Our site-survey crews push sensor carts round plants, yards and parkland. We want a four-wheeled outdoor sensor rover to replace the carts.

1. Volume: 100 a year. A middle-priced product: cost matters, but not above reliability.
2. With sensors fitted it must go into a van bay 600 mm wide, 750 mm long and 550 mm high, and turn round in a 1 m aisle.
3. Mass with battery and sensors: under 45 kg. Two people lift it; each handhold must take 380 N.
4. In place of the sensors it must carry 50 kg. The load's centre stays within 30 mm of the middle and 80 mm above its mounting face. Our load plates have two rows of M5 holes, 270 mm apart, at varying pitch lengthwise.
5. At least 1.5 m/s on the level. With full load it must climb, and stand unpowered, on 15 degrees.
6. An outside stop button, or loss of power, must halt it within 1 m on level ground with full load. The button must leave the computers running.
7. Two hours' work at an average 200 W. The supply is 36 V, to suit our 42 V, 5 A chargers. Charging happens with the body closed.
8. Gravel, grass and rain: IP54, and 70 mm ground clearance.
9. It carries these sensors:
   - two planar scanners, one looking forward and one back: 60 mm bodies, two M5 holes 52 mm apart in the back;
   - a forward 3D lidar, 104 x 94 x 65 mm, with four M4 holes on 70 x 51 mm in its base;
   - a positioning unit with a forward camera and four M3 flange holes on 109 x 69.5 mm;
   - two satellite antennas at least 300 mm apart.
10. Branches push sideways on the forward scanner with up to 100 N. It has M3 threads in its flanks.

**Design reasoning**

**Turning on the spot decides the drive**

A 1 m aisle means turning about the middle. Steered front wheels can't do that, and they need pivots and swing room inside a 600 mm width. I fix all four wheels and steer by running the two sides at different speeds. The price is scrubbing, and that sets the torque.

At the brief's limit the rover weighs 45 kg, less about 4 kg of sensor rack, plus 50 kg of load: 91 kg, or 892 N. With a 450 mm track and a 340 mm wheelbase, each side needs friction x 892 N x 340/(2 x 450) x 0.152 m. That is 36 N m at friction 0.7 and 51 N m at 1.0. Climbing 15 degrees takes 231 N, or 18 N m a side, so the turn governs.

A 480 W motor at 3,300 rpm gives 1.39 N m. Through a 30:1 planetary gearhead at 94% that is 39 N m and 110 rpm, with 60 N m at peak. On 304 mm tyres it makes 1.75 m/s. Grippy ground runs above the rating, so the driver limits it by time: 51 N m is allowed for (39/51)² of each minute, about 35 s.

The wheels are bought pneumatic ones on split rims. They are the only springing, as there is no suspension. A 200 mm wheel would be lighter, but the drive's plates reach 43 mm below the axle line, which would leave at most 57 mm of clearance. With 304 mm tyres the floor is at 85 mm and its screw heads at 81 mm.

**One motor, two wheels**

Four gearmotors would save the belts. But on uneven ground one wheel of a side can go light, so each motor would need nearly the whole side's torque. I use one motor a side with a toothed belt to each axle, and the loaded wheel then gets everything. Equal 27-tooth, 8 mm pitch pulleys have a 34.4 mm pitch radius, so one belt may see 60/0.03438 = 1,745 N. That calls for carbon cord, 21 mm wide.

Belts of 480 and 640 mm give centres of 132 and 212 mm. Together that is 4 mm more than the wheelbase, so the motor sits 25 mm above the axle line and both belts run down from it at a shallow angle. Lifting the motor unit tightens both, and no idlers are needed. For 400 N in each belt the lift is 800 x (25.4/132 + 25.4/212) = 250 N, plus the unit's own weight: light work for one M4 jack screw. But at 1,745 N a belt's slack side stays taut only with 1,745/2 = 873 N or more in each strand. So it isn't shown that the teeth won't jump: the preload must go up or the peak torque down, by the belt maker's data. The unit floats fore and aft until the belts balance, then four M6 screws clamp it.

Pulleys straight on the gearhead's 16 mm shaft would put the outer belt 50 mm from its face: 87 N m, or 217 MPa before counting the keyway. So a hollow 28 mm drive shaft in 42CrMo4 carries both pulleys between two 6805 bearings, and the gearhead gives torque only. Each motor reaches 116 mm past the centre line, so the two are staggered, with 21 mm between them.

All four axle units are alike. A pulley sits in one belt track and a 26 mm spacer fills the other; one long key serves both places. A 6204 and a 6004 stand 41 mm apart in a turned 6061 housing that passes through the wall. The worst wheel load is a full load resting on two diagonal wheels that slide sideways at friction 1.0: 446 N at 152 mm is 68 N m, and 71 with the weight's own lever. At the keyed hub seat that is about 111 MPa, and the outboard bearing takes about 2.4 kN. At the other end one belt may pull with 1,745 N, 52 mm from the inboard bearing: 91 N m, or about 116 MPa, and 4 kN on that bearing. With 60 N m of torque the 116 MPa becomes 133, and doubled for notches 266; quenched and tempered 42CrMo4 bears about 400 in rotating bending. The bearings' static ratings are about 5 kN outboard and 6.6 kN inboard.

**Stopping without power**

Each motor has a spring-applied 0.8 N m brake, so 24 N m a side after the gears. Together that is 48/0.152 = 316 N at the ground, against 231 N on 15 degrees. The stop button cuts the contactor coil, the precharge and the brakes, but not the 12 V supply, so the computers stay up. The watchdog does the same.

**A dry box that opens**

A frame of profiles with panels has too many seams to seal, and a moulded shell can't repay its tool at 100 a year. I choose a welded tub: a 2 mm folded 5052 hull between 3 mm side walls, laser-cut, located by tabs and powder-coated. A 10 mm 6061 plate behind each wall ties the housings and motor unit together, so the belts' pull stays out of the thin sheet.

The 3 mm lid closes on 3 mm foam. Spacers at its 14 screws stop it at 2 mm, so the foam is squeezed by a third whoever tightens it. The front of the lid falls by 9 degrees. This lets the camera see about 20 degrees downward over the front edge, where a level lid would allow 12. Fenders are folded 2 mm sheet with printed PA12 edge pieces.

Load plates with varying hole pitch need slots, not a hole pattern. Two rows of 20 x 20 profile, 270 mm apart, take M5 slot nuts anywhere. They lie 20 mm inside the side lid screws, so the load hardly bends the lid. Profile of the same size makes the bumpers and the rack's two cross members.

The rack holds each scanner on a folded bracket and the lidar on a flat plate. A flat carrier takes the positioning unit, with the antennas 350 mm apart. A folded guard takes branches on the forward scanner. If it ended at the scanner's body, the 38 mm window above would be bare, so a post rises on either side to the window's top. In 2 mm sheet, 100 N up there would give about 180 MPa at the screw line, and the alloy may yield from 160. In 3 mm it is about 80, and 104 at the posts' feet. A post then bends by about 1.4 mm, with 6 mm free before the window.

**Power and leads**

The 36 V, 14 Ah pack is strapped low at the front. A 40 A fuse sits on its terminal, followed by main switch, contactor and two-channel driver. The driver is bolted to the hull for cooling, beside a chopper that absorbs braking energy a full pack refuses. The 12 V side adds up to 73 W: computer 20, router 7, sensors 31, coil 3, brakes 12. A 100 W converter covers it. The converter, computer, router and contactor sit on a tray above the motors, and the charge socket is on the sloping rear panel.

Sensor leads drop beside the fenders into four split M25 glands, which pass them with their plugs on. No lead crosses a turning joint.

**Building and opening it**

Drive units are built on the bench and lowered in. Axle units bolt through from outside, and the inner pulleys slide into slack belts. Then come tensioning, panel fittings, bulkheads, tray, battery, fenders, lid, wheels and rack. To open the lid, the sensor leads are unplugged first and the rails come off with it. Three of the four cross-member screws lie under sensors, so changing to a load plate means taking those sensors off. I accept that for a compact rack.

**Against the brief**

- Volume and cost: the processes suit 100 a year without hard tooling; not costed. Reliability isn't shown either, and needs an endurance run of a prototype.
- Van bay: met, at about 540 x 660 x 478 mm.
- Aisle: met; the tyres sweep a circle of about 0.82 m.
- Mass: 36 kg estimated, to be weighed.
- Handholds: missed for now, and their strength is to be tested. 380 N at 33 mm from the wall puts about 840 N on each of two bracket screws. The handles stand behind the centre of mass, so it hangs nose down. They and their brackets must move forward over the weighed centre of mass, and the fender tabs, screws and sensor leads there must make room.
- 50 kg load and its plates: slots and drive suit them; the lid and rails are to be load-tested.
- Speed: met, 1.75 m/s.
- Slope: met on torque for climbing and standing. I estimate that the loaded rover tips at 4.1 m/s², because the wheelbase is short. On 15 degrees that leaves 4.1 x cos 15° - 2.54 = 1.4 m/s². So the computer reads the slope from the inertial sensor and lowers the driver's ramp from 3 m/s² on the level to 1 there.
- Stop: missed for now, as the rover may tip. At 91 kg, 3.5 m/s² gives 0.44 m, plus about 0.2 m while the brakes close. At the estimated 82 kg it brakes at 3.9 m/s², close to tipping. A lighter load brakes harder still, 5.5 m/s² with 25 kg, and may tip it. So this is to be tested, at part loads too. The driver must first slow it at 3 m/s², which takes 1.75²/(2 x 3) = 0.51 m on the level, and the springs close at standstill, or on a timer if the driver fails. That needs a buffer to feed driver and brake coils once power is cut, and a stop button that no longer disables the driver at once; a stop with a dead driver, within 1 m and without tipping, has still to be worked out.
- Computers alive after a stop: met, as their converter is fed ahead of the contactor.
- Run time: met, 504 Wh/200 W = 2.5 h with a new pack. Two hours take 79% of its charge; what an old or cold pack still holds is to be measured, and a larger one fitted if that is less.
- Supply and closed charging: met; the 36 V pack takes 42 V, 5 A from the panel's socket through a 7.5 A fuse.
- IP54: to be tested.
- Clearance: 81 mm before the tyres sag. That leaves 11 mm for sag at full load, to be tested.
- Sensors: all mount, and the antenna spacing is met. The lidar's top, at 460 mm, overlaps the scanner windows' height, and the scanners stand side by side. The lost sectors, and what the positioning unit, its rod antenna and the right satellite antenna hide from the lidar, must be mapped.
- Branches: met by calculation for the guard itself, on the scanner's body and up to the window's top, for branches that lie against the guard or its posts. A twig that comes end-on past a post can still touch the window. Halfway up, each post is 16 mm wide and hides about 28 degrees to the side; these sectors must be mapped too. The guard's M3 screws and the scanner's bracket, which pass the push on to the rack, have still to be calculated.

The fenders also leave the outer 23 mm of each tyre uncovered, so some mud will fly.

**Still nose-heavy, and too sharp on the brakes**

The model below still has the abrupt brakes, the rear-set handles and a belt preload too low for the peak torque. All three hold up its release.

design.py (build123d, millimetres) builds the pieces and their assembly, and ends with product, the parts list, where each made piece names the folder of its shop programs. Its other words: bodies: what moves as one, the first standing still; joins: how the copies of a body hold; joints: a tree, each at 0 in the pose drawn; couples: gears, screws, belts and cables; rolls: how it runs on the floor; cables: drawn only; order: each copy with the way it comes from, and how far; show: about six seconds of the product at work; along: threaded on before the wire is fixed; carries: the load of its use; yearly: how many are made in a year; spec: the ratings, loads, sizes and flows of such a product; drives: what moves each axis; tools: tool points with their payload; tolerances: datums, sizes and fits that matter, by piece. Part 1 of 4:

FILE: design.py
"""Four-wheeled skid-steer rover with a sensor rack. Millimetres and degrees; the front is -y, left is -x."""
from functools import cache
from math import atan2, cos, degrees, hypot, pi, radians, sin, sqrt, tan

from build123d import *


# ---------------------------------------------------------------- sizes
TRACK, WHEELBASE, TYRE_D = 450, 340, 304
AXLE_Z = TYRE_D / 2
SHEET, THICK, THIN, PLATE = 2, 3, 1.5, 10  # inside bend radius: one thickness
EDGE = 0.5  # lead-in on turned and bored edges
BREAK = 0.3  # laser-cut and sawn edges that a hand or a cable meets
CLEAR = {3: 3.4, 4: 4.5, 5: 5.5, 6: 6.6, 8: 9}
PITCH = {3: 0.5, 4: 0.7, 5: 0.8, 6: 1, 8: 1.25}
TAP_DRILL = {4: 3.3, 5: 4.2, 6: 5, 8: 6.8}
CLINCH = {3: (4.2, 6.3, 1.5), 4: (5.4, 7.9, 2), 5: (6.4, 8.7, 2)}  # hole, body, height
BLIND, BLIND_SHANK = {3: (3.8, 9.6, 5.3), 4: (5.2, 11.2, 7.1), 5: (6, 11.2, 7.1)}, 1.4  # closed clinch nuts: barrel, length, thread
BONDED_SEAL, BONDED_SEAL_LIP, BONDED_SEAL_D = 1.25, 1.5, {4: 9, 5: 10}  # under the screws that pass the tub's skin
WASHER = 1

# Tub
TUB_X, TUB_Y, KNEE_Z = 165, 310, 155
WALL_X = TUB_X - THICK
FLOOR_Y, FLOOR_Z = 210, 85  # underside
RIM_Z, RIM_W = 347, 24  # flanges under the lid
RIDGE_Y, NOSE_ANGLE = -146, 9
PANEL_Y, PANEL_ANGLE = 215, 45  # sloping control panel at the rear
HULL_TAB, TAB_PLAY, TAB_Y, TAB_Z = 24, 0.2, 110, 172  # tabs that locate the walls for welding
PANEL_THREAD, FITTING_THREAD = 22, 12
GLAND_THREAD, GLAND_Z, GLAND_PITCH = 25, 286, 8.4  # split glands for two leads each; RJ45, USB and M12 plugs pass the hole
GLAND_LEADS, GLAND_PLAY = {"Cable gland": 6, "Supply gland": 5}, 0.2  # each insert suits its leads; the cap nut closes the play
GLAND_ENDS = (-11, 21)  # from its shoulder
FLAT_SEAL_FREE, FLAT_SEAL = 1.2, 1  # rubber washers under the wall fittings
GLAND_Y = {-1: (-44, 4, 60), 1: (4,)}  # cable entries under the fenders

# Lid
LID_Z, LID_X, LID_Y, SKIRT = 352, 169, 314, 12
SKIRT_PEAK = (114, 9)  # the front skirt's point: wide, deep
FOAM, LID_SPACER = 3, (4.3, 8, 2)  # the lid seats on a spacer at each screw
LID_SCREW_X, LID_SCREW_Y, LID_BUTTON_Y = 155, (37, 146), -69
LID_END_SCREW_X = (-115, 0, 115)
NOSE_SCREWS = [*((x, -152) for x in LID_END_SCREW_X), (-LID_SCREW_X, -42), (LID_SCREW_X, -42)]
REAR_SCREWS = [(x, PANEL_Y - RIM_W / 2) for x in LID_END_SCREW_X]  # they hold the rear edge down on its gasket
LID_HOLE, LID_SINK = 5, 9

# Rails and bumpers: 20 x 20 profile, slot 6, for M5 slot nuts
PROFILE, SLOT, LIP, CORE, CORE_BORE, COUNTERBORE = 20, 6.2, 1.8, 7.3, 4.2, 9.5
RAIL_X, TOP_RAIL_L, NOSE_RAIL_L, RAIL_VEE = 135, 340, 144, 1.2
RAIL_SCREW_Y, NOSE_RAIL_SCREW_Y = (-110, 20, 150), (-120, -55)
SPLICE_HOLES, SPLICE_W = (13, 34), 16
BUMPER_L, BUMPER_Z, BUMPER_SCREW_X = 324, 193, (-135, -67.5, 67.5, 135)
STRIP_L, STRIP_Z, STRIP_H, STRIP_HEM = 332, 204, 22, 7  # the flats of its back and of its open hem
STRIP_SCREW_X, STRIP_SCREW_UP, STRIP_HOLE, STRIP_NOTCH = (-154, -24, 24, 154), 10, 3.6, (100, 6, 1)

# Fenders
FENDER_Z, FENDER_IN, FENDER_OUT, FENDER_NOTCH = 345, 171, 246, 178
FENDER_LIP_Y, FENDER_LIP, FENDER_TAB = 236, 8, 31
FENDER_TABS = [(-148, -94), (-76, -24), (-6, 102), (138, 208)]  # cables drop between them
FENDER_SCREW_Y, FENDER_SCREW_Z = (-122, -50, 172), 320
CREASE_Y, CREASE_ANGLE, TIP_ANGLE, TIP_L, TIP_R = -163, 50, 30, 106, 9
CREASE_L = (FENDER_OUT - 2 * SHEET - FENDER_NOTCH) / cos(radians(CREASE_ANGLE))
CREASE = [(FENDER_OUT - 2 * SHEET, CREASE_Y - CREASE_L * sin(radians(CREASE_ANGLE))), (FENDER_NOTCH, CREASE_Y)]
TIP_SCREWS, TAIL_SCREWS = [(28, 17), (28, 49)], [(217, 193), (217, 251)]
TAIL = [(FENDER_OUT - 2 * SHEET, 266), (196, 282)]
EDGE_PIECE_T, EDGE_HOLE, EDGE_SINK = 12, 4, 6.7
HANDLE_X, HANDLE_Y, HANDLE_SPAN, HANDLE_H, HANDLE_LEAN = 192, 41, 100, 50, 8
HANDLE_BRACKET, HANDLE_BRACKET_SPAN = (120, 34, 94, 33), 72  # shelf long and wide, leg long and high

# Wheel joints
TREAD_BLOCKS, TREAD_DEPTH, BEAD_R = 56, 4, 76
AXLE_D, SEAT_D, COLLAR_D, SEAL_D, SEAL_W = 20, 19.98, 28, 40, 7
FIXED_BEARING, BEARING = (AXLE_D, 29, 47, 14), (AXLE_D, 27, 42, 12)  # 6204 inboard, 6004 outboard: bore, inner ring, outside, width
SIDE_PLATE_AT = WALL_X - PLATE
HOUSING_AT, BEARING_AT, AXLE_AT, HUB_AT = 144, (149, 191), 93, 215
PILOT_D, HOUSING_PCD, WHEEL_PCD = 56, 68, 70
HOUSING = [(PILOT_D - 0.04, 21), (84, 27), (52, 70)]  # (diameter, up to z)
HOUSING_BORE = [(FIXED_BEARING[2], 19), (BEARING[2], 59.5), (34, 62.5), (SEAL_D, 70)]  # the last is the DIN 3760 seal's seat
RING_GROOVE, CLIP_GROOVE = (76, 2.5, 1.6), (49.5, 3.1, 5)  # O-ring 76 x 2 in the flange, round its screws; DIN 472 circlip
AXLE = [(SEAT_D, 54), (AXLE_D + 0.01, 110), (COLLAR_D, 122), (SEAT_D, 154)]  # the bearings' journal is 20 k5
SEAL_LEAD_IN = (25.3, 3)  # DIN 3760 cone on the collar: from this diameter, so long
AXLE_KEYS, AXLE_THREAD = [(24, 45), (138, 28)], (8, 16)  # DIN 6885 keys: middle, length
KEY_W, KEY_DEPTH, KEYWAY_TO = 6, 3.5, 12.8
HUB, HUB_BORE, HUB_FLATS = [(86, 8), (39.8, 13), (32, 33)], [(AXLE_D, 33)], 64
SPACER_HOLE, SPACER_KEYWAY, INNER_SPACER = 20.2, 6.2, [(26, BEARING_AT[1] - BEARING_AT[0] - FIXED_BEARING[3])]

# Belt drive: 8 mm pitch, carbon cord, equal pulleys on 1108 taper bushes
TEETH, BELT_PITCH, BELT_W, BELT_T, BELT_LENGTHS = 27, 8, 21, 2.5, (480, 640)
PULLEY_D = round(TEETH * BELT_PITCH / pi - 1.6, 1)
GROOVE_R, GROOVE_DEPTH, TOOTH_R, TOOTHED_W, PULLEY_FLANGE = 2.7, 3.5, 0.6, 24, (75, 1)
FLANGED_W = TOOTHED_W + 2 * PULLEY_FLANGE[1]
BUSH_D, BUSH_L, BUSH_TAPER, BUSH_SCREW = 38, 22, 4, (6.35, 13)
CENTRES = [(length - TEETH * BELT_PITCH) / 2 for length in BELT_LENGTHS]
MOTOR_Y = (CENTRES[0] ** 2 - CENTRES[1] ** 2) / (2 * WHEELBASE)
MOTOR_UP = sqrt(CENTRES[0] ** 2 - (WHEELBASE / 2 + MOTOR_Y) ** 2)

# Motor unit. Its pulleys sit on a shaft between two bearings, so the gearhead gives torque only.
# With its clamp screws loose it floats fore and aft, and one jack screw lifts it until both belts have 400 N.
GEARHEAD_PILOT, PILOT_DEPTH, GEARHEAD_PCD, MOTOR_SHAFT_D = 40, 3, 52, 16  # 60 mm planetary gearhead face
MOTOR_KEY_W, MOTOR_KEYWAY_TO, MOTOR_KEY = 5, 10.3, (27, 32)
MOUNT, MOUNT_DROP, HEAD_DEPTH = (60, 110, 64), 5, 5.2  # a length of channel: long, high, deep; it sits low, as both belts run down from it
MOUNT_LEGS = [s * (MOUNT[1] - PLATE) / 2 - MOUNT_DROP for s in (-1, 1)]
MOUNT_SCREWS = [(x, y) for x in (-22, 22) for y in MOUNT_LEGS]
MOUNT_THREAD, DOWEL, DOWELS = (5, 15), (4, 12), [(10, y) for y in MOUNT_LEGS]
DOWEL_SLOT = 6  # the lower dowel stands in a slot this long, which points at the upper one
BEARING_PLATE_T, BEARING_PLATE_TOP, BEARING_LIP_D = 8, 52, 33
BEARING_PLATE = [(52, -68), (52, -40), (28, -18), (28, 12), (52, 30), (52, 61), (32, 61), (26, BEARING_PLATE_TOP)]  # one half
BEARING_PLATE_AT = SIDE_PLATE_AT - BEARING_PLATE_T
MOTOR_AT = BEARING_PLATE_AT - MOUNT[2]
BELT_AT = [MOTOR_AT + PLATE + 1 + (k + 0.5) * FLANGED_W for k in (0, 1)]  # short belt, long belt
PULLEY_AT = BELT_AT[0] - TOOTHED_W / 2
PULLEY_SPACER, BEARING_COLLAR = [(31, FLANGED_W)], [(26, BEARING_AT[0] - PULLEY_AT - FLANGED_W - BUSH_L)]
DRIVE_BEARING = (25, 29, 37, 7)  # 6805
BEARING_SHIM = (32, GEARHEAD_PILOT, 0.3)  # stops the inboard outer ring on the gearhead's pilot; picked for 0.1 to 0.3 of end play
DRIVE_SHAFT_D, DRIVE_KEY, DRIVE_KEY_DEPTH, DRIVE_KEYWAY_TO = 28, (8, 50, 5), 3.1, 16  # DIN 6885-3 low key: wide, long, high
DRIVE_SHAFT = [(DRIVE_BEARING[0] + 0.01, 7), (DRIVE_SHAFT_D - 0.02, 61), (DRIVE_BEARING[0] + 0.01, 68)]
CLAMP_SCREWS, CLAMP_SLOT, CLAMP_WASHER = [(x, y) for x in (-42, 42) for y in (-52, 47)], (10, 8), (6.4, 17, 3)  # slot: travel, width
CLAMP_SLOT_DROP = 1  # the unit has more travel to tighten the belts than to slacken them
JACK_BLOCK, JACK_BLOCK_UP, JACK_BLOCK_SCREW_X, JACK_HOLE, JACK_THREAD = (40, 12, BEARING_PLATE_T), 90, 13, 5, (4, 16)
SIDE_PLATE = [(-212, -42), (212, -42), (212, 42), (46, 42), (-11, 97), (-70, 97), (-127, 42), (-212, 42)]
SIDE_WINDOWS = [(MOTOR_Y, 20, 58, 96), (72, 0, 108, 56), (-111, 0, 28, 56)]

# Battery, bulkheads and electronics
BATTERY, BATTERY_Y, BATTERY_POST_X, STRAP_W = (120, 110, 146), -145, 66, 40
FLOOR_TOP = FLOOR_Z + SHEET
BATTERY_Z, STRAP_H = FLOOR_TOP + SHEET + 2, BATTERY[2] + 4
DRIVER, DRIVER_Y, DRIVER_HOLES, CHOPPER = (106, 80, 30), 145, (126, 60), (106, 70, 25)
BAY_Y, BAY_L, BULKHEAD_Z, BULKHEAD_FLANGE, BULKHEAD_SCREW_UP = 50, 260, 238, 20, (20, 58)
BULKHEAD_X = WALL_X - 0.2  # room for paint and bend tolerance; the flanges spring to the walls
BULKHEAD_GAP, SILL_UP = 230, 32  # open from above, for leads and for a hand at the switches
TRAY, TRAY_SCREWS = (280, 246), (240, 230)
TRAY_Z = BULKHEAD_Z + SHEET
DECK_Z = TRAY_Z + SHEET
UNITS = {  # middle, size, the two ears' offset
    "Router": ((-50, 5), (70, 120, 40), (0, 67)),
    "Computer": ((50, -5), (96, 100, 42), (0, 57)),
    "Converter": ((35, 120), (55, 74, 26), (0, 44)),
    "Contactor": ((102, 130), (40, 40, 44), (27, 0)),
    "Branch fuse": ((102, 88), (28, 16, 18), (19, 0)),
    "Precharge unit": ((98, 62), (46, 24, 20), (30, 0)),
    "Charge fuse": ((-110, -48), (28, 16, 18), (19, 0)),
    "Inertial sensor": ((10, 58), (24, 20, 12), (18, 0)),
}
SOCKETS = {  # keyed sockets and studs on each unit's top, from its middle
    "Router": {"power": (15, 45), "lan": (15, -20), "antenna": (-15, 45)},
    "Computer": {"power": (-36, 40), "serial": (-18, 40), "usb": (-36, -10), "can": (0, 40), "lan": (-36, -30)},
    "Converter": {"plus": (12, -25), "minus": (12, 0), "out": (-12, 25)},
    "Contactor": {"in": (-9, 0), "out": (9, 0), "coil": (0, -13)},
    "Branch fuse": {"in": (7, 0), "out": (-7, 0)},
    "Precharge unit": {"in": (-15, 0), "control": (0, 0), "out": (15, 0)},
    "Charge fuse": {"in": (7, 0), "out": (-7, 0)},
    "Inertial sensor": {"usb": (0, 0)},
    "Motor driver": {"plus": (40, 28), "minus": (20, 28), "return": (5, 28), "heat": (-10, 28), "can": (-25, 28), "enable": (-45, 28)},
    "Brake chopper": {"plus": (40, 0), "minus": (20, 0), "heat": (-10, 0)},
    "Battery": {"plus": (40, 30), "minus": (20, 30), "charge": (-40, 30)},
}
SWITCH_BODY, SWITCH_STUD_X, SWITCH_SHAFT = (42, 28), 11, 6
SIDE_PORTS = {"Router": (-27, -5, 17), "Computer": (-35, 38)}
SOCKET_H, POWER_HEADER_H, SIGNAL_HEADER_H = 6, 8.5, 7
HEADER_H = {"supply": 11, "reset": 6}  # JST VH and PH: each of these two takes no other lead of the board
INLET_PITCH, INLET_PEG, INLET_PEG_D = 3.96, (-1.5, 3.4), 1.45  # JST VH header: its peg, from pin 1
MOTOR_SOCKETS, DRIVER_PORTS = {"phases": -105, "encoder": -135, "brake": -160}, {"phases": 22, "encoder": 42}  # under each motor; on the driver's front
MAIN_FUSE, FUSE_LUG_X = (18, 18, 12), 18
BOARD, BOARD_XY, BOARD_HOLES, STANDOFF_H = (124, 76, 1.6), (-66, 120), (114, 66), 10
BOARD_PLUGS = {"supply": (44, 24), "computer": (30, 24), "router": (16, 24), "lidar": (2, 24), "middle scanner": (-12, 24), "left scanner": (-26, 24),
               "positioning": (-40, 24), "coil": (43, -27), "stop": (24, -27), "reset": (6, -27), "enable": (-10, -27), "serial": (-30, -27),
               "left brake": (55, 20), "right brake": (55, 11)}

# Sensor rack
RAIL_TOP = LID_Z + PROFILE
RACK_Z, MEMBER_L, MEMBER_Y = RAIL_TOP + PROFILE, 302, (21, 72)
CARRIER_Z, CARRIER_Y, CARRIER_SCREW_Y, ANTENNA_X = RAIL_TOP + 3, -90, 23, 175
CARRIER = [(184, -11), (184, -3), (55, 83), (55, 90)]  # right half, from the antennas' line
CARRIER_WINDOWS = [[(110, 2), (155, 2), (110, 32)], [(60, 2), (97, 2), (97, 40), (60, 65)]]
CARRIER_TIES, ANTENNA_HOLE = [(103.5, 10), (103.5, 24)], 6.5
SMA_FLAT, SMA_NUT_H, SMA_JACK_L, ANTENNA_SOCKET = 2.65, 2, 11, (2.5, 7.5)  # SMA bulkhead jack
GNSS, GNSS_Y, GNSS_NOSE, GNSS_PORT_Z = (102, 102, 30), -51, 19, 16
GNSS_SCREWS = [(s * 54.5, y) for s in (-1, 1) for y in (-43, 26.5)]
GNSS_M8_Y, GNSS_SMA_Y, SMA = (36, 3, -34), (41, 15, -9), 6.35
LIDAR, LIDAR_XY, LIDAR_PORT, LIDAR_WINDOW = (104, 94, 65), (86, 62), (-12, 30.5), (92, 37, 21)
LIDAR_PLATE, LIDAR_PLATE_SCREW_X = (134, 100), 61
LIDAR_SCREWS = [(x, y) for x in (-35, 35) for y in (-16, 35)]
SCANNER_W, SCANNER_Z, SCANNER_HOLE_X, SCANNER_HOLE_Z, SCANNER_PORT_X, SCANNER_PORT_Z = 60, 398, 26, 19, 11, 6
SCANNER_H, ELBOW_Z, ELBOW_ARM = 42, 25, 30
LEFT_SCANNER_XY, MIDDLE_SCANNER_XY = (-107, 85), (-23, 64)
BRACKET, BRACKET_NOTCH, BRACKET_SCREW_X = (82, 36, 32), (44, 20), 14
GUARD, GUARD_DROP, GUARD_SCREWS = (70, 62, 44), 1.5, [(-18, 14), (18, 14)]  # it hangs lower than the scanner, whose edges clear its bends
GUARD_POST, GUARD_NOTCH = (24, 8, 81.5), (42, 3)  # post: wide at its foot and top, top's height; notch: wide, from y
CARRIER_SPACER, FENDER_SPACER = [(12, CARRIER_Z - RAIL_TOP)], [(16, FENDER_IN - TUB_X)]

# ---------------------------------------------------------------- places
UP, DOWN, HANDS = (0, 0, 1), (0, 0, -1), (-1, 1)
FLIP, HALF_TURN = Rot(180, 0, 0), Rot(0, 0, 180)
ON_BASE = (Align.CENTER, Align.CENTER, Align.MIN)


def spot(x, y, z, way=UP):
    """A place whose z axis points along way."""
    return Plane((x, y, z), x_dir=(0, 1, 0) if way[0] else (1, 0, 0), z_dir=way).location


def beyond(places, depth):
    """The places on the far side of a wall, facing the other way."""
    return [p * Pos(0, 0, -depth) * FLIP for p in places]


def lifted(places, height):
    return [p * Pos(0, 0, height) for p in places]


def on_wall(place):
    return abs(place.position.X) > LID_SCREW_X - 1


def on_axles(at):
    """Places on the four axles; at: for a short belt's axle and for a long belt's."""
    return [p * Pos(0, 0, at[k % 2]) for k, p in enumerate(AXLES)]


def circle_of(count, diameter, start=0):
    return [(diameter / 2 * cos(a), diameter / 2 * sin(a)) for a in (radians(start + k * 360 / count) for k in range(count))]


def corners_of(across, along):
    return [(i * across / 2, j * along / 2) for i in HANDS for j in HANDS]


def setback(radius, angle):
    return radius * tan(radians(angle / 2))


def bend_of(plane, a, b, angle, t, r):
    """The axis of a bend along a to b of a sheet on plane, and the plane of the flange, which lies left of that line."""
    a, b = plane.from_local_coords(a), plane.from_local_coords(b)
    along = (b - a).normalized()
    reach = t + r if angle > 0 else -r
    normal = plane.z_dir.rotate(Axis((0, 0, 0), along), angle)
    centre = a + plane.z_dir * reach
    return Axis(centre, along if angle > 0 else -along), Plane(centre - normal * reach, x_dir=along, z_dir=normal)


def both_hands(plane, points):
    """Places on the right fender's plane, after their mirror images on the left."""
    n = plane.z_dir
    return [Plane((s * p.X, p.Y, p.Z), z_dir=(s * n.X, n.Y, n.Z)).location for s in HANDS for p in map(plane.from_local_coords, points)]


NOSE = Pos(0, RIDGE_Y, LID_Z) * Rot(NOSE_ANGLE, 0, 0)
PANEL = Pos(0, PANEL_Y, RIM_Z) * Rot(-PANEL_ANGLE, 0, 0)
TAIL_SLOPE = Pos(0, (FLOOR_Y + TUB_Y) / 2, (FLOOR_Z + KNEE_Z) / 2) * Rot(degrees(atan2(KNEE_Z - FLOOR_Z, TUB_Y - FLOOR_Y)), 0, 0)
HULL_TABS = [p for s in HANDS for p in (Pos(0, s * TAB_Y, FLOOR_Z), spot(0, s * TUB_Y, TAB_Z, (0, -s, 0)))]
FENDER_PLANE = Plane.XY.offset(FENDER_Z - SHEET)
TIP_PLANE = bend_of(FENDER_PLANE, *CREASE, -TIP_ANGLE, SHEET, SHEET)[1]
ENDS = [turn * Pos(0, -TUB_Y, 0) for turn in (Location(), HALF_TURN)]
SIDES = [turn * spot(0, 0, AXLE_Z, (1, 0, 0)) for turn in (HALF_TURN, Location())]  # left, right: one drive, turned round
AXLES = [side * Pos(s * WHEELBASE / 2, 0) for side in SIDES for s in HANDS]
WHEELS = ["rear left wheel", "front left wheel", "front right wheel", "rear right wheel"]
MOTORS = [side * Pos(MOTOR_Y, MOTOR_UP, MOTOR_AT) for side in SIDES]
BULKHEADS = [Pos(0, BAY_Y, BULKHEAD_Z) * turn * Pos(0, -BAY_L / 2) for turn in (Location(), HALF_TURN)]
GNSS_AT = Pos(0, GNSS_Y, CARRIER_Z + THICK)
LIDAR_AT = Pos(*LIDAR_XY, RACK_Z + THICK)
SCANNERS = [Pos(*LEFT_SCANNER_XY, SCANNER_Z) * HALF_TURN, Pos(*MIDDLE_SCANNER_XY, SCANNER_Z)]
BULKHEAD_SCREWS = [spot(s * WALL_X, SHEET / 2 + s * 13, z, (s, 0, 0)) for s in HANDS for z in BULKHEAD_SCREW_UP]
SPLICE_POINTS = [(y, PROFILE / 2) for y in SPLICE_HOLES] + [tuple(Vector(-y, PROFILE / 2).rotate(Axis.Z, NOSE_ANGLE))[:2] for y in SPLICE_HOLES]
HANDLE_BRACKET_SCREWS = [spot(THICK, s * HANDLE_BRACKET_SPAN / 2, FENDER_SCREW_Z + SHEET - FENDER_Z, (1, 0, 0)) for s in HANDS]
ALONG_Y = Rot(0, 0, 90)

AT = {}  # the places of each piece's copies

# Lid and rails
AT["Lid screw"] = ([NOSE * Pos(x, y) for x, y in NOSE_SCREWS] + [Pos(s * LID_SCREW_X, y, LID_Z) for s in HANDS for y in LID_SCREW_Y]
                   + [Pos(x, y, LID_Z) for x, y in REAR_SCREWS])
AT["Lid button screw"] = [Pos(s * LID_SCREW_X, LID_BUTTON_Y, LID_Z) for s in HANDS]
AT["Lid spacer"] = lifted(AT["Lid screw"] + AT["Lid button screw"], RIM_Z - LID_Z)
AT["Lid nut"] = [beyond([p], THICK if on_wall(p) else SHEET)[0] for p in AT["Lid spacer"]]
AT["Top rail"] = [spot(s * RAIL_X, RIDGE_Y, LID_Z + PROFILE / 2, (0, 1, 0)) for s in HANDS]
AT["Nose rail"] = [NOSE * spot(s * RAIL_X, 0, PROFILE / 2, (0, -1, 0)) for s in HANDS]
AT["Rail seal"] = beyond([Pos(s * RAIL_X, y, LID_Z) * ALONG_Y for s in HANDS for y in RAIL_SCREW_Y]
                         + [NOSE * Pos(s * RAIL_X, y) * ALONG_Y for s in HANDS for y in NOSE_RAIL_SCREW_Y], THICK)
AT["Rail screw"] = lifted(AT["Rail seal"], BONDED_SEAL)
AT["Rail nut"] = lifted(AT["Rail seal"], -THICK)
AT["Rail splice"] = [spot(s * (RAIL_X + (PROFILE + THICK) / 2) - THICK / 2, RIDGE_Y, LID_Z, (1, 0, 0)) for s in HANDS]
AT["Splice screw"] = [rail * spot(s * (RAIL_X + PROFILE / 2 + THICK), way * y, PROFILE / 2, (s, 0, 0))
                      for rail, way in ((Pos(0, RIDGE_Y, LID_Z), 1), (NOSE, -1)) for s in HANDS for y in SPLICE_HOLES]
AT["Splice nut"] = lifted(AT["Splice screw"], -THICK)

# Bumpers and strips
AT["Bumper"] = [end * Pos(0, -PROFILE / 2, BUMPER_Z) * Rot(90, 0, 0) for end in ENDS]
AT["Bumper cap"] = [p * spot(s * BUMPER_L / 2, 0, 0, (s, 0, 0)) for p in AT["Bumper"] for s in HANDS]
AT["Bumper screw"] = [p * Pos(x, 0, CORE / 2) for p in AT["Bumper"] for x in BUMPER_SCREW_X]
AT["Bumper nut"] = beyond(AT["Bumper screw"], (CORE + PROFILE) / 2 + SHEET)
AT["Bumper strip"] = lifted(ENDS, STRIP_Z)
AT["Strip screw"] = [p * spot(x, -THIN, STRIP_SCREW_UP, (0, -1, 0)) for p in AT["Bumper strip"] for x in STRIP_SCREW_X]
AT["Strip nut"] = beyond(AT["Strip screw"], THIN + SHEET)

# Fenders
AT["Fender screw"] = [spot(s * (FENDER_IN + SHEET), y, FENDER_SCREW_Z, (s, 0, 0)) for s in HANDS for y in FENDER_SCREW_Y]
AT["Handle bracket"] = [Pos(0, HANDLE_Y, FENDER_Z - SHEET) * turn * Pos(FENDER_IN + SHEET, 0) for turn in (HALF_TURN, Location())]
AT["Bracket screw"] = [p * q for p in AT["Handle bracket"] for q in HANDLE_BRACKET_SCREWS]
FENDER_HOLES = AT["Fender screw"] + lifted(AT["Bracket screw"], -THICK)
AT["Fender spacer"] = sorted(lifted(FENDER_HOLES, TUB_X - FENDER_IN - SHEET), key=lambda p: p.position.X > 0)
AT["Fender nut"] = beyond(AT["Fender spacer"], THICK)
AT["Edge insert"] = both_hands(TIP_PLANE, TIP_SCREWS) + both_hands(FENDER_PLANE, TAIL_SCREWS)
AT["Edge screw"] = lifted(AT["Edge insert"], SHEET)
AT["Rear edge piece"] = [Pos(0, 0, FENDER_Z - SHEET) * Rot(0, 180, 0), Pos(0, 0, FENDER_Z - SHEET - EDGE_PIECE_T)]
AT["Handle"] = [Pos(-HANDLE_X, HANDLE_Y, FENDER_Z) * HALF_TURN, Pos(HANDLE_X, HANDLE_Y, FENDER_Z)]
AT["Handle screw"] = beyond([p * Pos(0, s * HANDLE_SPAN / 2) for p in AT["Handle"] for s in HANDS], SHEET + THICK)

# Wheel joints
AT["Side plate"] = lifted(SIDES, SIDE_PLATE_AT)
AT["Bearing housing"] = lifted(AXLES, HOUSING_AT)
AT["Housing screw seal"] = [p * Pos(x, y, HOUSING[1][1]) for p in AT["Bearing housing"] for x, y in circle_of(6, HOUSING_PCD)]
AT["Housing screw"] = lifted(AT["Housing screw seal"], BONDED_SEAL)
AT["Housing O ring"] = lifted(AXLES, TUB_X + RING_GROOVE[2] - 1)
AT["Circlip"] = lifted(AXLES, BEARING_AT[0] - 1.75)
AT["Shaft seal"] = lifted(AT["Bearing housing"], HOUSING_BORE[2][1])
AT["Fixed bearing outer ring"] = AT["Fixed bearing inner ring"] = lifted(AXLES, BEARING_AT[0])
AT["Bearing outer ring"] = AT["Bearing inner ring"] = lifted(AXLES, BEARING_AT[1])
AT["Inner spacer"] = lifted(AT["Bearing inner ring"], -INNER_SPACER[0][1])
AT["Bearing collar"] = lifted(AT["Fixed bearing inner ring"], -BEARING_COLLAR[0][1])
AT["Axle"] = lifted(AXLES, AXLE_AT)
AT["Pulley key"], AT["Hub key"] = ([p * spot(AXLE_D / 2 - KEY_DEPTH, 0, z, (1, 0, 0)) for p in AT["Axle"]] for z, _ in AXLE_KEYS)
AT["Axle pulley"] = AT["Axle taper bush"] = on_axles((PULLEY_AT, PULLEY_AT + FLANGED_W))
AT["Pulley spacer"] = on_axles((PULLEY_AT + BUSH_L, PULLEY_AT))
AT["Hub"] = lifted(AXLES, HUB_AT)
AT["Axle washer"] = beyond(AXLES, -PULLEY_AT) + lifted(AT["Hub"], HUB[-1][1])
AT["Axle screw, thread lock"] = lifted(AT["Axle washer"], 3)
AT["Tyre"] = AT["Rim"] = AT["Inner tube"] = lifted(AXLES, TRACK / 2)
AT["Wheel screw, thread lock"] = [p * Pos(x, y, 2) for p in AT["Rim"] for x, y in circle_of(4, WHEEL_PCD, 45)]

# Motors and belts
AT["Gearmotor with encoder"] = AT["Gearmotor shaft"] = AT["Motor mount"] = MOTORS
AT["Gearhead screw"] = [p * Pos(x, y, PLATE - HEAD_DEPTH) for p in MOTORS for x, y in circle_of(4, GEARHEAD_PCD, 45)]
AT["Motor key"] = [p * spot(5, 0, MOTOR_KEY[0], (1, 0, 0)) for p in MOTORS]
AT["Drive shaft"] = lifted(MOTORS, PILOT_DEPTH)
AT["Bearing shim"] = lifted(AT["Drive shaft"], -BEARING_SHIM[2])
AT["Drive key"] = [p * HALF_TURN * spot(DRIVE_SHAFT_D / 2 - DRIVE_KEY_DEPTH, 0, DRIVE_SHAFT[-1][1] / 2, (1, 0, 0)) for p in AT["Drive shaft"]]
AT["Drive bearing outer ring"] = AT["Drive bearing inner ring"] = [p * Pos(0, 0, z) for p in AT["Drive shaft"] for z in (0, DRIVE_SHAFT[1][1])]
AT["Motor pulley"] = AT["Motor taper bush"] = [p * Pos(0, 0, at + FLANGED_W / 2 - MOTOR_AT) * HALF_TURN * FLIP for p in MOTORS for at in BELT_AT]
AT["Bearing plate"] = lifted(MOTORS, MOUNT[2])
AT["Mount dowel"] = [p * Pos(x, y, -DOWEL[1] / 2) for p in AT["Bearing plate"] for x, y in DOWELS]
AT["Mount screw"] = [p * Pos(x, y, BEARING_PLATE_T - HEAD_DEPTH) for p in AT["Bearing plate"] for x, y in MOUNT_SCREWS]
AT["Clamp washer"] = [p * Pos(x, y) * FLIP for p in AT["Bearing plate"] for x, y in CLAMP_SCREWS]
AT["Clamp screw, thread lock"] = lifted(AT["Clamp washer"], CLAMP_WASHER[2])
AT["Jack block"] = [side * Pos(MOTOR_Y, JACK_BLOCK_UP, BEARING_PLATE_AT) for side in SIDES]
AT["Block screw"] = [p * Pos(s * JACK_BLOCK_SCREW_X, 0) * FLIP for p in AT["Jack block"] for s in HANDS]
JACK_SEAT, JACK_TAP = (spot(0, y, BEARING_PLATE_T / 2, (0, 1, 0)) for y in (JACK_BLOCK[1] / 2, BEARING_PLATE_TOP))
AT["Jack screw"] = [p * JACK_SEAT for p in AT["Jack block"]]
AT["Short belt"], AT["Long belt"] = ([p * Pos(0, 0, at - MOTOR_AT) * Rot(0, 0, degrees(atan2(-MOTOR_UP, s * WHEELBASE / 2 - MOTOR_Y))) for p in MOTORS]
                                     for s, at in zip(HANDS, BELT_AT))

# Battery and electronics
AT["Floor stud"] = [p * Pos(x, y) for p in (Pos(0, DRIVER_Y, FLOOR_Z), TAIL_SLOPE) for x, y in corners_of(*DRIVER_HOLES)]
AT["Floor nut"] = lifted(AT["Floor stud"], 3 * SHEET)
AT["Battery post"] = [Pos(s * BATTERY_POST_X, BATTERY_Y, FLOOR_TOP + SHEET) * ALONG_Y for s in HANDS]
AT["Floor seal"] = beyond(AT["Battery post"], 2 * SHEET)
AT["Floor screw, thread lock"] = lifted(AT["Floor seal"], BONDED_SEAL)
AT["Strap screw"] = lifted(AT["Battery post"], STRAP_H + SHEET)
AT["Battery"] = [Pos(0, BATTERY_Y, BATTERY_Z)]
AT["Battery pad"] = [Pos(0, BATTERY_Y, z) for z in (FLOOR_TOP + SHEET, BATTERY_Z + BATTERY[2] - 1)]
AT["Motor driver"] = [Pos(0, DRIVER_Y, FLOOR_TOP)]
AT["Brake chopper"] = lifted([TAIL_SLOPE], SHEET)
BATTERY_PLUS = Pos(*SOCKETS["Battery"]["plus"], BATTERY[2] + SOCKET_H)
AT["Main fuse"] = [AT["Battery"][0] * BATTERY_PLUS]
AT["Fuse screw"] = lifted(AT["Main fuse"], MAIN_FUSE[2])
AT["Bulkhead"] = BULKHEADS
AT["Bulkhead grommet"] = [p * Pos(0, SHEET / 2, SILL_UP) for p in BULKHEADS]
AT["Bulkhead seal"] = lifted([p * q for p in BULKHEADS for q in BULKHEAD_SCREWS], THICK)
AT["Bulkhead screw"] = lifted(AT["Bulkhead seal"], BONDED_SEAL)
AT["Bulkhead nut"] = beyond(AT["Bulkhead seal"], TUB_X - BULKHEAD_X + SHEET)
AT["Tray screw"] = [Pos(i * TRAY_SCREWS[0] / 2, BAY_Y + j * TRAY_SCREWS[1] / 2, DECK_Z) for j in HANDS for i in HANDS]
AT["Tray nut"] = beyond(AT["Tray screw"], 2 * SHEET)
AT.update({name: [Pos(*middle, DECK_Z)] for name, (middle, _, _) in UNITS.items()})
AT["Unit screw"] = [Pos(x + s * dx, y + s * dy, DECK_Z + SHEET) for (x, y), _, (dx, dy) in UNITS.values() for s in HANDS]
AT["Unit nut"] = beyond(AT["Unit screw"], 2 * SHEET)
AT["Board standoff"] = [Pos(BOARD_XY[0] + x, BOARD_XY[1] + y, TRAY_Z) for x, y in corners_of(*BOARD_HOLES)]
AT["Board screw"] = lifted(AT["Board standoff"], STANDOFF_H + BOARD[2])

# Control panel and glands
CONTROLS = {"Stop button": (85, 70), "Reset button": (32, 70), "Main switch": (-25, 70), "Charge socket": (-85, 70)}
SMALL_FITTINGS = {"Radio antenna": (-125, 100), "Vent": (135, 100)}
AT.update({name: [PANEL * Pos(x, y, FLAT_SEAL)] for name, (x, y) in (CONTROLS | SMALL_FITTINGS).items()})
AT["Main switch"] = AT["Switch knob"] = beyond(AT["Main switch"], SHEET + 2 * FLAT_SEAL)  # its body is behind the panel
AT["Panel seal"] = lifted([AT[name][0] for name in CONTROLS], -FLAT_SEAL)
AT["Panel nut"] = beyond(AT["Panel seal"], SHEET)
GLANDS = [spot(s * (TUB_X + FLAT_SEAL), y, GLAND_Z, (s, 0, 0)) for s in HANDS for y in GLAND_Y[s]]
AT["Cable gland"], AT["Supply gland"] = GLANDS[:2] + GLANDS[3:], GLANDS[2:3]  # the third takes the scanners' supply leads
AT["Gland seal"] = lifted(GLANDS, -FLAT_SEAL)
AT["Gland nut"] = beyond(AT["Gland seal"], THICK)
AT["Fitting seal"] = lifted([AT[name][0] for name in SMALL_FITTINGS], -FLAT_SEAL)
AT["Fitting nut"] = beyond(AT["Fitting seal"], SHEET)

# Rack
AT["Cross member"] = [Pos(0, y, RACK_Z - PROFILE / 2) for y in MEMBER_Y]
AT["Member washer"] = [p * Pos(s * RAIL_X, 0, CORE / 2) * ALONG_Y for p in AT["Cross member"] for s in HANDS]
AT["Member screw"] = lifted(AT["Member washer"], WASHER)
AT["Member nut"] = lifted(AT["Member washer"], -(CORE + PROFILE) / 2)
AT["Carrier spacer"] = AT["Carrier nut"] = [Pos(s * RAIL_X, CARRIER_Y + CARRIER_SCREW_Y, RAIL_TOP) * ALONG_Y for s in HANDS]
AT["Carrier washer"] = lifted(AT["Carrier spacer"], CARRIER_Z + THICK - RAIL_TOP)
AT["Carrier screw"] = lifted(AT["Carrier washer"], WASHER)
AT["Antenna jack"] = [Pos(-ANTENNA_X, CARRIER_Y, CARRIER_Z) * Rot(0, 0, -25), Pos(ANTENNA_X, CARRIER_Y, CARRIER_Z) * Rot(0, 0, 205)]
AT["Antenna nut"] = lifted(AT["Antenna jack"], THICK)
AT["Satellite antenna"] = lifted(AT["Antenna jack"], SMA_JACK_L - ANTENNA_SOCKET[1])  # it seats on the jack, clear of the carrier
AT["Positioning screw"] = [GNSS_AT * Pos(x, y, THICK) for x, y in GNSS_SCREWS]
AT["Positioning nut"] = beyond(AT["Positioning screw"], 2 * THICK)
M8_PORTS = [GNSS_AT * spot(-GNSS[0] / 2 - 2, y, GNSS_PORT_Z, (-1, 0, 0)) for y in GNSS_M8_Y]
SMA_PORTS = [GNSS_AT * spot(GNSS[0] / 2 + 3, y, GNSS_PORT_Z, (1, 0, 0)) for y in GNSS_SMA_Y]
AT["Straight plug"] = AT["Straight plug ring"] = M8_PORTS[::2]
AT["Data plug"] = AT["Data plug ring"] = M8_PORTS[1:2]
AT["Coaxial elbow"], AT["Rod antenna"] = SMA_PORTS[:2], SMA_PORTS[2:]
AT["Lidar screw"] = beyond([LIDAR_AT * Pos(x, y) for x, y in LIDAR_SCREWS], THICK)
AT["Lidar plug"] = AT["Lidar plug ring"] = [LIDAR_AT * spot(LIDAR[0] / 2 + 6, *LIDAR_PORT, (1, 0, 0))]
AT["Scanner bracket"] = [p * Pos(0, SCANNER_W / 2 + THICK, RACK_Z - SCANNER_Z) for p in SCANNERS]
AT["Scanner screw"] = [p * spot(s * SCANNER_HOLE_X, SCANNER_W / 2 + THICK, SCANNER_HOLE_Z, (0, 1, 0)) for p in SCANNERS for s in HANDS]
AT["Angled plug"] = AT["Angled plug ring"] = [p * spot(s * SCANNER_PORT_X, SCANNER_W / 2 + 5, SCANNER_PORT_Z, (0, 1, 0)) * Rot(0, 0, -135) for p in SCANNERS for s in HANDS]
AT["Guard screw"] = [SCANNERS[1] * spot(s * GUARD[0] / 2, y, z, (s, 0, 0)) for s in HANDS for y, z in GUARD_SCREWS]
AT["Rack screw"] = ([Pos(x + s * BRACKET_SCREW_X, MEMBER_Y[1], RACK_Z + THICK) for x, _ in (LEFT_SCANNER_XY, MIDDLE_SCANNER_XY) for s in HANDS]
                    + [Pos(LIDAR_XY[0] + s * LIDAR_PLATE_SCREW_X, y, RACK_Z + THICK) for s in HANDS for y in MEMBER_Y])
AT["Rack nut"] = lifted(AT["Rack screw"], -THICK)


# ---------------------------------------------------------------- features
def slab(plane, points, t, radius=0, rounded=None, mode=Mode.ADD):
    """A polygon on plane, t thick; the corners listed in rounded (all, if None) get the radius."""
    with BuildSketch(plane) as outline:
        Polygon(*(points if sum(a[0] * b[1] - a[1] * b[0] for a, b in zip(points, [*points[1:], points[0]])) > 0 else points[::-1]), align=None)
        if radius:
            chosen = [Vector(*p) for k, p in enumerate(points) if rounded is None or k in rounded]
            fillet([v for v in outline.vertices() if any((Vector(v) - p).length < 0.01 for p in chosen)], radius)
    extrude(outline.sketch, amount=t, dir=plane.z_dir, mode=mode)


def span(x0, x1, y0, y1):
    return [(x0, y0), (x1, y0), (x1, y1), (x0, y1)]


def centred(across, along, x=0, y=0):
    return span(x - across / 2, x + across / 2, y - along / 2, y + along / 2)


def fold(plane, a, b, angle, t, r=None):
    """A bend along the edge a to b; gives the plane of what follows it."""
    axis, after = bend_of(plane, a, b, angle, t, r or t)
    a, b, up = plane.from_local_coords(a), plane.from_local_coords(b), plane.z_dir * t
    revolve(Face(Wire.make_polygon([a, b, b + up, a + up])), axis, abs(angle))
    return after


def flange(plane, a, b, angle, t, length, corner=0):
    after = fold(plane, a, b, angle, t)
    slab(after, span(0, hypot(b[0] - a[0], b[1] - a[1]), 0, length), t, corner, (2, 3))
    return after


def folded(plane, points, t, width):
    """A sheet whose outside runs through points, always turning left, extruded to both sides of plane."""
    outer = [Vector(*p) for p in points]
    normals = [Vector(0, 0, 1).cross((b - a).normalized()) for a, b in zip(outer, outer[1:])]
    inner = [p + (m + n) * (t / (1 + m.dot(n))) for p, m, n in zip(outer, normals[:1] + normals, normals + normals[-1:])]
    with BuildSketch(plane) as section:
        with BuildLine():
            FilletPolyline(*outer, radius=2 * t)
            FilletPolyline(*inner, radius=t)
            Line(outer[0], inner[0])
            Line(outer[-1], inner[-1])
        make_face()
    extrude(section.sketch, amount=width / 2, both=True)


def deburred(sheet, where):
    """The sheet with its cut edges broken on both faces, but for round holes; where chooses them by their middles."""
    skin, cut, at_edge = list(sheet.faces().sort_by(SortBy.AREA)[-2:]), [], {}
    for face in sheet.faces():
        for edge in face.edges():
            at_edge.setdefault(edge, []).append(face)
    for face in skin:
        for edge in face.edges():
            other, middle = next(f for f in at_edge[edge] if f != face), edge @ 0.5
            if face.normal_at(middle).dot(other.normal_at(middle)) < 0.99:
                cut.append(edge)
            elif other not in skin:
                skin.append(other)
    with BuildPart() as part:
        add(sheet)
        middles = [edge @ 0.5 for edge in cut if not edge.is_closed and where(edge @ 0.5)]
        chamfer([edge for edge in part.edges() if edge @ 0.5 in middles], BREAK)
    return part.part


def rod(d, z0, z1, places=((0, 0),), mode=Mode.ADD):
    with Locations(*places), Locations((0, 0, z0)):
        Cylinder(d / 2, z1 - z0, align=ON_BASE, mode=mode)


def bore(d, z0, z1, places=((0, 0),)):
    rod(d, z0, z1, places, Mode.SUBTRACT)


def pierce(places, d):
    """Holes through the sheet that lies at these places."""
    bore(d, -THICK - 1, THICK + 1, places)


def countersink(places, d, across):
    with Locations(*places):
        CounterSinkHole(d / 2, across / 2, THICK + 1, 90)


def hexagon(flats, z0, z1, plane=Plane.XY, mode=Mode.ADD):
    with BuildSketch(plane.offset(z0)) as outline:
        RegularPolygon(flats / 2, 6, major_radius=False)
    extrude(outline.sketch, amount=z1 - z0, mode=mode)


def spun(points, mode=Mode.ADD):
    """A section of (radius, z) revolved about z."""
    with BuildSketch(Plane.XZ) as section:
        Polygon(*points, align=None)
    revolve(section.sketch, Axis.Z, mode=mode)


def contour(steps, inside=False):
    """(radius, z) along a stepped shaft or bore, with a lead-in on every edge that stands out."""
    way, points, z0 = (1 if inside else -1), [], 0
    for k, (d, z1) in enumerate(steps):
        before, after = (way * (steps[j][0] - d) if 0 <= j < len(steps) else 9 for j in (k - 1, k + 1))
        points += [(d / 2 + way * EDGE, z0), (d / 2, z0 + EDGE)] if before > 2 else [(d / 2, z0)]
        points += [(d / 2, z1 - EDGE), (d / 2 + way * EDGE, z1)] if after > 2 else [(d / 2, z1)]
        z0 = z1
    return points


def turned(steps, bores=None):
    spun(contour(steps) + (contour(bores, True)[::-1] if bores else [(0, steps[-1][1]), (0, 0)]))


def drilled_depth(d, depth):
    return depth + 4 * PITCH[d]


def blind_hole(places, d, depth, drill, deep):
    """A hole that is drilled so deep against each place's z axis, then tapped or reamed to d."""
    point = drill / 2 / tan(radians(59))
    bore(d, -depth, 0, places)
    bore(drill, -deep, 0, places)
    with Locations(*places), Locations((0, 0, -deep - point)):
        Cone(0, drill / 2, point, align=ON_BASE, mode=Mode.SUBTRACT)


def tap(places, d, depth):
    blind_hole(places, d, depth, TAP_DRILL[d], drilled_depth(d, depth))


def keyseat(floor, middle, length, width, side=1):
    with BuildSketch(Plane.YZ.offset(side * floor)) as seat:
        with Locations((0, middle)):
            SlotOverall(length, width, rotation=90)
    extrude(seat.sketch, amount=side * width, mode=Mode.SUBTRACT)


def keyway(width, to, length):
    slab(Plane.XY, span(0, to, -width / 2, width / 2), length, mode=Mode.SUBTRACT)


# ---------------------------------------------------------------- body
RIM_DROP = LID_Z - RIM_Z
RIM_RIDGE = (RIDGE_Y + setback(RIM_DROP, NOSE_ANGLE), RIM_Z)
RIM_RUN = (TUB_Y + RIM_RIDGE[0]) / cos(radians(NOSE_ANGLE))


def down_the_nose(run, below=0):
    """(y, z) so far ahead of the ridge of the tub's rim, and so far under it."""
    return tuple(Vector(*RIM_RIDGE) + Vector(-run, -below).rotate(Axis.Z, NOSE_ANGLE))[:2]


HULL_LINE = [down_the_nose(RIM_RUN), (-TUB_Y, KNEE_Z), (-FLOOR_Y, FLOOR_Z), (FLOOR_Y, FLOOR_Z), (TUB_Y, KNEE_Z),
             (TUB_Y, RIM_Z - (TUB_Y - PANEL_Y) * tan(radians(PANEL_ANGLE))), (PANEL_Y, RIM_Z)]


def hull_blank():
    with BuildPart() as hull:
        folded(Plane.YZ, [down_the_nose(RIM_RUN - RIM_W), *HULL_LINE, (PANEL_Y - RIM_W, RIM_Z)], SHEET, 2 * WALL_X)
        with Locations(*HULL_TABS):
            Box(2 * TUB_X, HULL_TAB, SHEET, align=ON_BASE)
        pierce(AT["Lid nut"], CLINCH[4][0])
        pierce(AT["Bumper nut"], CLINCH[5][0])
        pierce(AT["Strip nut"], CLINCH[3][0])
        pierce(AT["Floor stud"], 5)
        pierce(AT["Floor seal"], CLEAR[5])
        pierce(AT["Panel nut"], PANEL_THREAD + 0.4)  # IEC 60947-5-1 panel holes
        pierce(AT["Fitting nut"], FITTING_THREAD + 0.4)
    return hull.part


def make_hull():
    return deburred(hull_blank(), lambda p: not WALL_X - BREAK < abs(p.X) < TUB_X - BREAK)  # the rim and the tabs' ends; the sides are welded


def wall_blank(hand):
    plane, zone = Plane.YZ.offset(WALL_X), 2 * THICK
    front, rear = RIM_RUN - RIM_W, PANEL_Y - RIM_W
    nose_edge = [down_the_nose(front - THICK, zone), down_the_nose(1.5, zone)]
    level_edge = [(RIM_RIDGE[0] + 1.5, RIM_Z - zone), (rear - THICK, RIM_Z - zone)]
    relief = zone + SHEET
    top = [(rear, RIM_Z), (rear, RIM_Z - relief), (rear - THICK, RIM_Z - relief), *level_edge[::-1], (level_edge[0][0], RIM_Z - relief),
           down_the_nose(1.5, relief), *nose_edge[::-1], down_the_nose(front - THICK, relief), down_the_nose(front, relief), down_the_nose(front)]
    with BuildPart() as wall:
        slab(plane, HULL_LINE + top, THICK, 2 * SHEET, range(len(HULL_LINE)))
        for edge in (nose_edge, level_edge):
            flange(plane, *edge, -90, THICK, RIM_W - relief)
        if hand < 0:
            mirror(wall.part, Plane.YZ, mode=Mode.REPLACE)
        pierce(lifted(AXLES, WALL_X), PILOT_D + 0.2)
        pierce(beyond(AT["Housing screw seal"], 6), 6)
        with Locations(*HULL_TABS):
            Box(2 * TUB_X, HULL_TAB + TAB_PLAY, SHEET + TAB_PLAY / 2, align=ON_BASE, mode=Mode.SUBTRACT)
        pierce(AT["Bulkhead seal"], 5)
        pierce(AT["Fender nut"], CLINCH[5][0])
        pierce(AT["Lid nut"], CLINCH[4][0])
        pierce(AT["Gland nut"], GLAND_THREAD + 0.4)
    return wall.part


def side_wall(hand):
    """The inner face, which meets the hull, and the slots for its tabs stay square for the weld."""
    tabs = [(tab * Pos(hand * TUB_X, 0)).position for tab in HULL_TABS]
    return deburred(wall_blank(hand), lambda p: abs(p.X - hand * WALL_X) > BREAK and all((p - tab).length > HULL_TAB / 2 + 1 for tab in tabs))


def make_left_wall():
    return side_wall(-1)


def make_right_wall():
    return side_wall(1)

def lid_blank():
    level, half, zone = Plane.XY.offset(LID_Z - THICK), LID_X - 2 * THICK, 2 * THICK
    ridge = RIDGE_Y + setback(THICK, NOSE_ANGLE)
    y0, y1 = ridge + setback(THICK, NOSE_ANGLE), PANEL_Y + setback(RIM_DROP - zone, PANEL_ANGLE)
    run = (LID_Y - THICK + ridge) / cos(radians(NOSE_ANGLE)) - setback(THICK, NOSE_ANGLE) - setback(THICK, 90 - NOSE_ANGLE)
    gap, lean = 1.2, SKIRT * tan(radians(NOSE_ANGLE))
    front = [(-zone, 0), (half, 0), (half, SKIRT + 1 + SKIRT_PEAK[1]), (half - SKIRT_PEAK[0] / 2, SKIRT + 1), (-zone, SKIRT + 1)]
    with BuildPart() as lid:
        slab(level, span(0, half, y0, y1), THICK)
        flange(level, (0, y1), (half, y1), -PANEL_ANGLE, THICK, SKIRT + 2)
        flange(level, (half, y1), (half, y0 + gap), -90, THICK, SKIRT)
        nose = flange(level, (half, y0), (0, y0), -NOSE_ANGLE, THICK, run)
        slab(fold(nose, (0, gap), (0, run), -90, THICK), [(0, 0), (run + gap, 0), (run + gap + lean, SKIRT), (0, SKIRT)], THICK)
        slab(fold(nose, (0, run), (half, run), NOSE_ANGLE - 90, THICK), front, THICK)
        mirror(lid.part, Plane.YZ)
        countersink(AT["Lid screw"], LID_HOLE, LID_SINK)
        pierce(AT["Lid button screw"], LID_HOLE)
        pierce(AT["Rail seal"], CLEAR[5])
    return lid.part


def make_lid():
    """All edges are broken but those inside the reliefs at the front corners and the ridge."""
    reliefs = [(Vector(LID_X - THICK, *HULL_LINE[0]), 2 * THICK), (Vector(LID_X - 2 * THICK, RIDGE_Y, LID_Z - THICK / 2), THICK - EDGE)]
    return deburred(lid_blank(), lambda p: all((Vector(abs(p.X), p.Y, p.Z) - middle).length > reach for middle, reach in reliefs))


def make_lid_gasket():
    level, half, inner, radius = Plane.XY.offset(RIM_Z), WALL_X, TUB_X - RIM_W + SHEET, 8 * FOAM
    y0, run = RIM_RIDGE[0] + setback(radius, NOSE_ANGLE), RIM_RUN - setback(radius, NOSE_ANGLE)
    with BuildPart() as gasket:
        slab(level, [(inner, y0), (half, y0), (half, PANEL_Y - 2), (0, PANEL_Y - 2), (0, PANEL_Y - RIM_W), (inner, PANEL_Y - RIM_W)], FOAM)
        nose = fold(level, (half, y0), (inner, y0), -NOSE_ANGLE, FOAM, radius)
        slab(nose, [(0, 0), (half - inner, 0), (half - inner, run - RIM_W), (half, run - RIM_W), (half, run - 3), (0, run - 3)], FOAM)
        mirror(gasket.part, Plane.YZ)
        pierce(AT["Lid spacer"], LID_SPACER[1])
    return gasket.part


@cache
def make_bumper_strip():
    with BuildPart() as strip:
        slab(Plane.XZ, span(-STRIP_L / 2, STRIP_L / 2, 0, STRIP_H), THIN)
        flange(Plane.XZ, (-STRIP_L / 2, STRIP_H), (STRIP_L / 2, STRIP_H), 180, THIN, STRIP_HEM)
        slab(Plane.XZ, centred(STRIP_NOTCH[0], 2 * STRIP_NOTCH[1]), THIN, STRIP_NOTCH[2], mode=Mode.SUBTRACT)
        pierce([spot(x, 0, STRIP_SCREW_UP, (0, -1, 0)) for x in STRIP_SCREW_X], STRIP_HOLE)
    return strip.part


TIP = [(0, 0), (CREASE_L, 0), (CREASE_L, 6), (0, TIP_L)]


def fender_blank(hand):
    outer, inner = FENDER_OUT - 2 * SHEET, FENDER_IN + 2 * SHEET
    tabs = [p for y0, y1 in FENDER_TABS[::-1] for p in ((FENDER_NOTCH, y1), (inner, y1), (inner, y0), (FENDER_NOTCH, y0))]
    with BuildPart() as part:
        slab(FENDER_PLANE, [*CREASE[::-1], *TAIL, (TAIL[1][0], FENDER_TABS[-1][1] + 8), *tabs], SHEET, 3, (2, 3, 4))
        slab(fold(FENDER_PLANE, *CREASE, -TIP_ANGLE, SHEET), TIP, SHEET, TIP_R, (3,))
        flange(FENDER_PLANE, (outer, FENDER_LIP_Y), (outer, -FENDER_LIP_Y), -90, SHEET, FENDER_LIP, 2)
        slab(FENDER_PLANE, span(outer - SHEET, outer, FENDER_LIP_Y, FENDER_LIP_Y + SHEET), SHEET, mode=Mode.SUBTRACT)  # bend relief
        for y0, y1 in FENDER_TABS:
            flange(FENDER_PLANE, (inner, y0), (inner, y1), -90, SHEET, FENDER_TAB, 4)
        if hand < 0:
            mirror(part.part, Plane.YZ, mode=Mode.REPLACE)
        pierce(FENDER_HOLES, 6)
        pierce(lifted(AT["Handle screw"], -THICK), CLEAR[6])
        countersink(AT["Edge screw"], EDGE_HOLE, EDGE_SINK)
    return part.part


def fender(hand):
    roots = [Vector(hand * x, y) for x, y in CREASE]
    return deburred(fender_blank(hand), lambda p: all(abs(p.X - root.X) > 0.01 or abs(p.Y - root.Y) > FENDER_LIP for root in roots))  # all but the crease's reliefs


def make_left_fender():
    return fender(-1)


def make_right_fender():
    return fender(1)


@cache
def make_handle_bracket():
    """Leads the handle's load past the fender into the wall."""
    long, wide, leg, high = HANDLE_BRACKET
    shelf, zone = Plane.XY.offset(-THICK), 2 * THICK
    side = [(zone, leg / 2), (zone + 4, leg / 2), (zone + 4, long / 2), (wide, long / 2)]
    with BuildPart() as bracket:
        slab(shelf, side + [(x, -y) for x, y in side[::-1]], THICK, 3, (2, 3, 4, 5))
        flange(shelf, (zone, -leg / 2), (zone, leg / 2), -90, THICK, high - zone, 4)
        pierce(HANDLE_BRACKET_SCREWS, CLEAR[5])
        pierce([(HANDLE_X - FENDER_IN - SHEET, s * HANDLE_SPAN / 2) for s in HANDS], CLEAR[6])
    return bracket.part


def front_edge_piece(hand):
    with BuildPart() as piece:
        with BuildSketch(TIP_PLANE) as outline:
            Polygon((0, 2), (CREASE_L, 2), *TIP[2:], align=None)
            fillet(outline.vertices().sort_by(Axis.Y)[-1], TIP_R)
        extrude(amount=EDGE_PIECE_T, dir=DOWN)
        if hand < 0:
            mirror(piece.part, Plane.YZ, mode=Mode.REPLACE)
        bore(EDGE_HOLE, -8, 0, AT["Edge insert"])
    return piece.part


def make_left_edge_piece():
    return front_edge_piece(-1)


def make_right_edge_piece():
    return front_edge_piece(1)


@cache
def make_rear_edge_piece():
    (x1, y1), (x0, y0) = TAIL
    with BuildPart() as piece:
        slab(Plane.XY, [(x0, 180), (x1 - 1, 180), (x1 - 1, y1), (x0, y0)], EDGE_PIECE_T, 3)
        bore(EDGE_HOLE, 0, EDGE_PIECE_T, TAIL_SCREWS)
    return piece.part
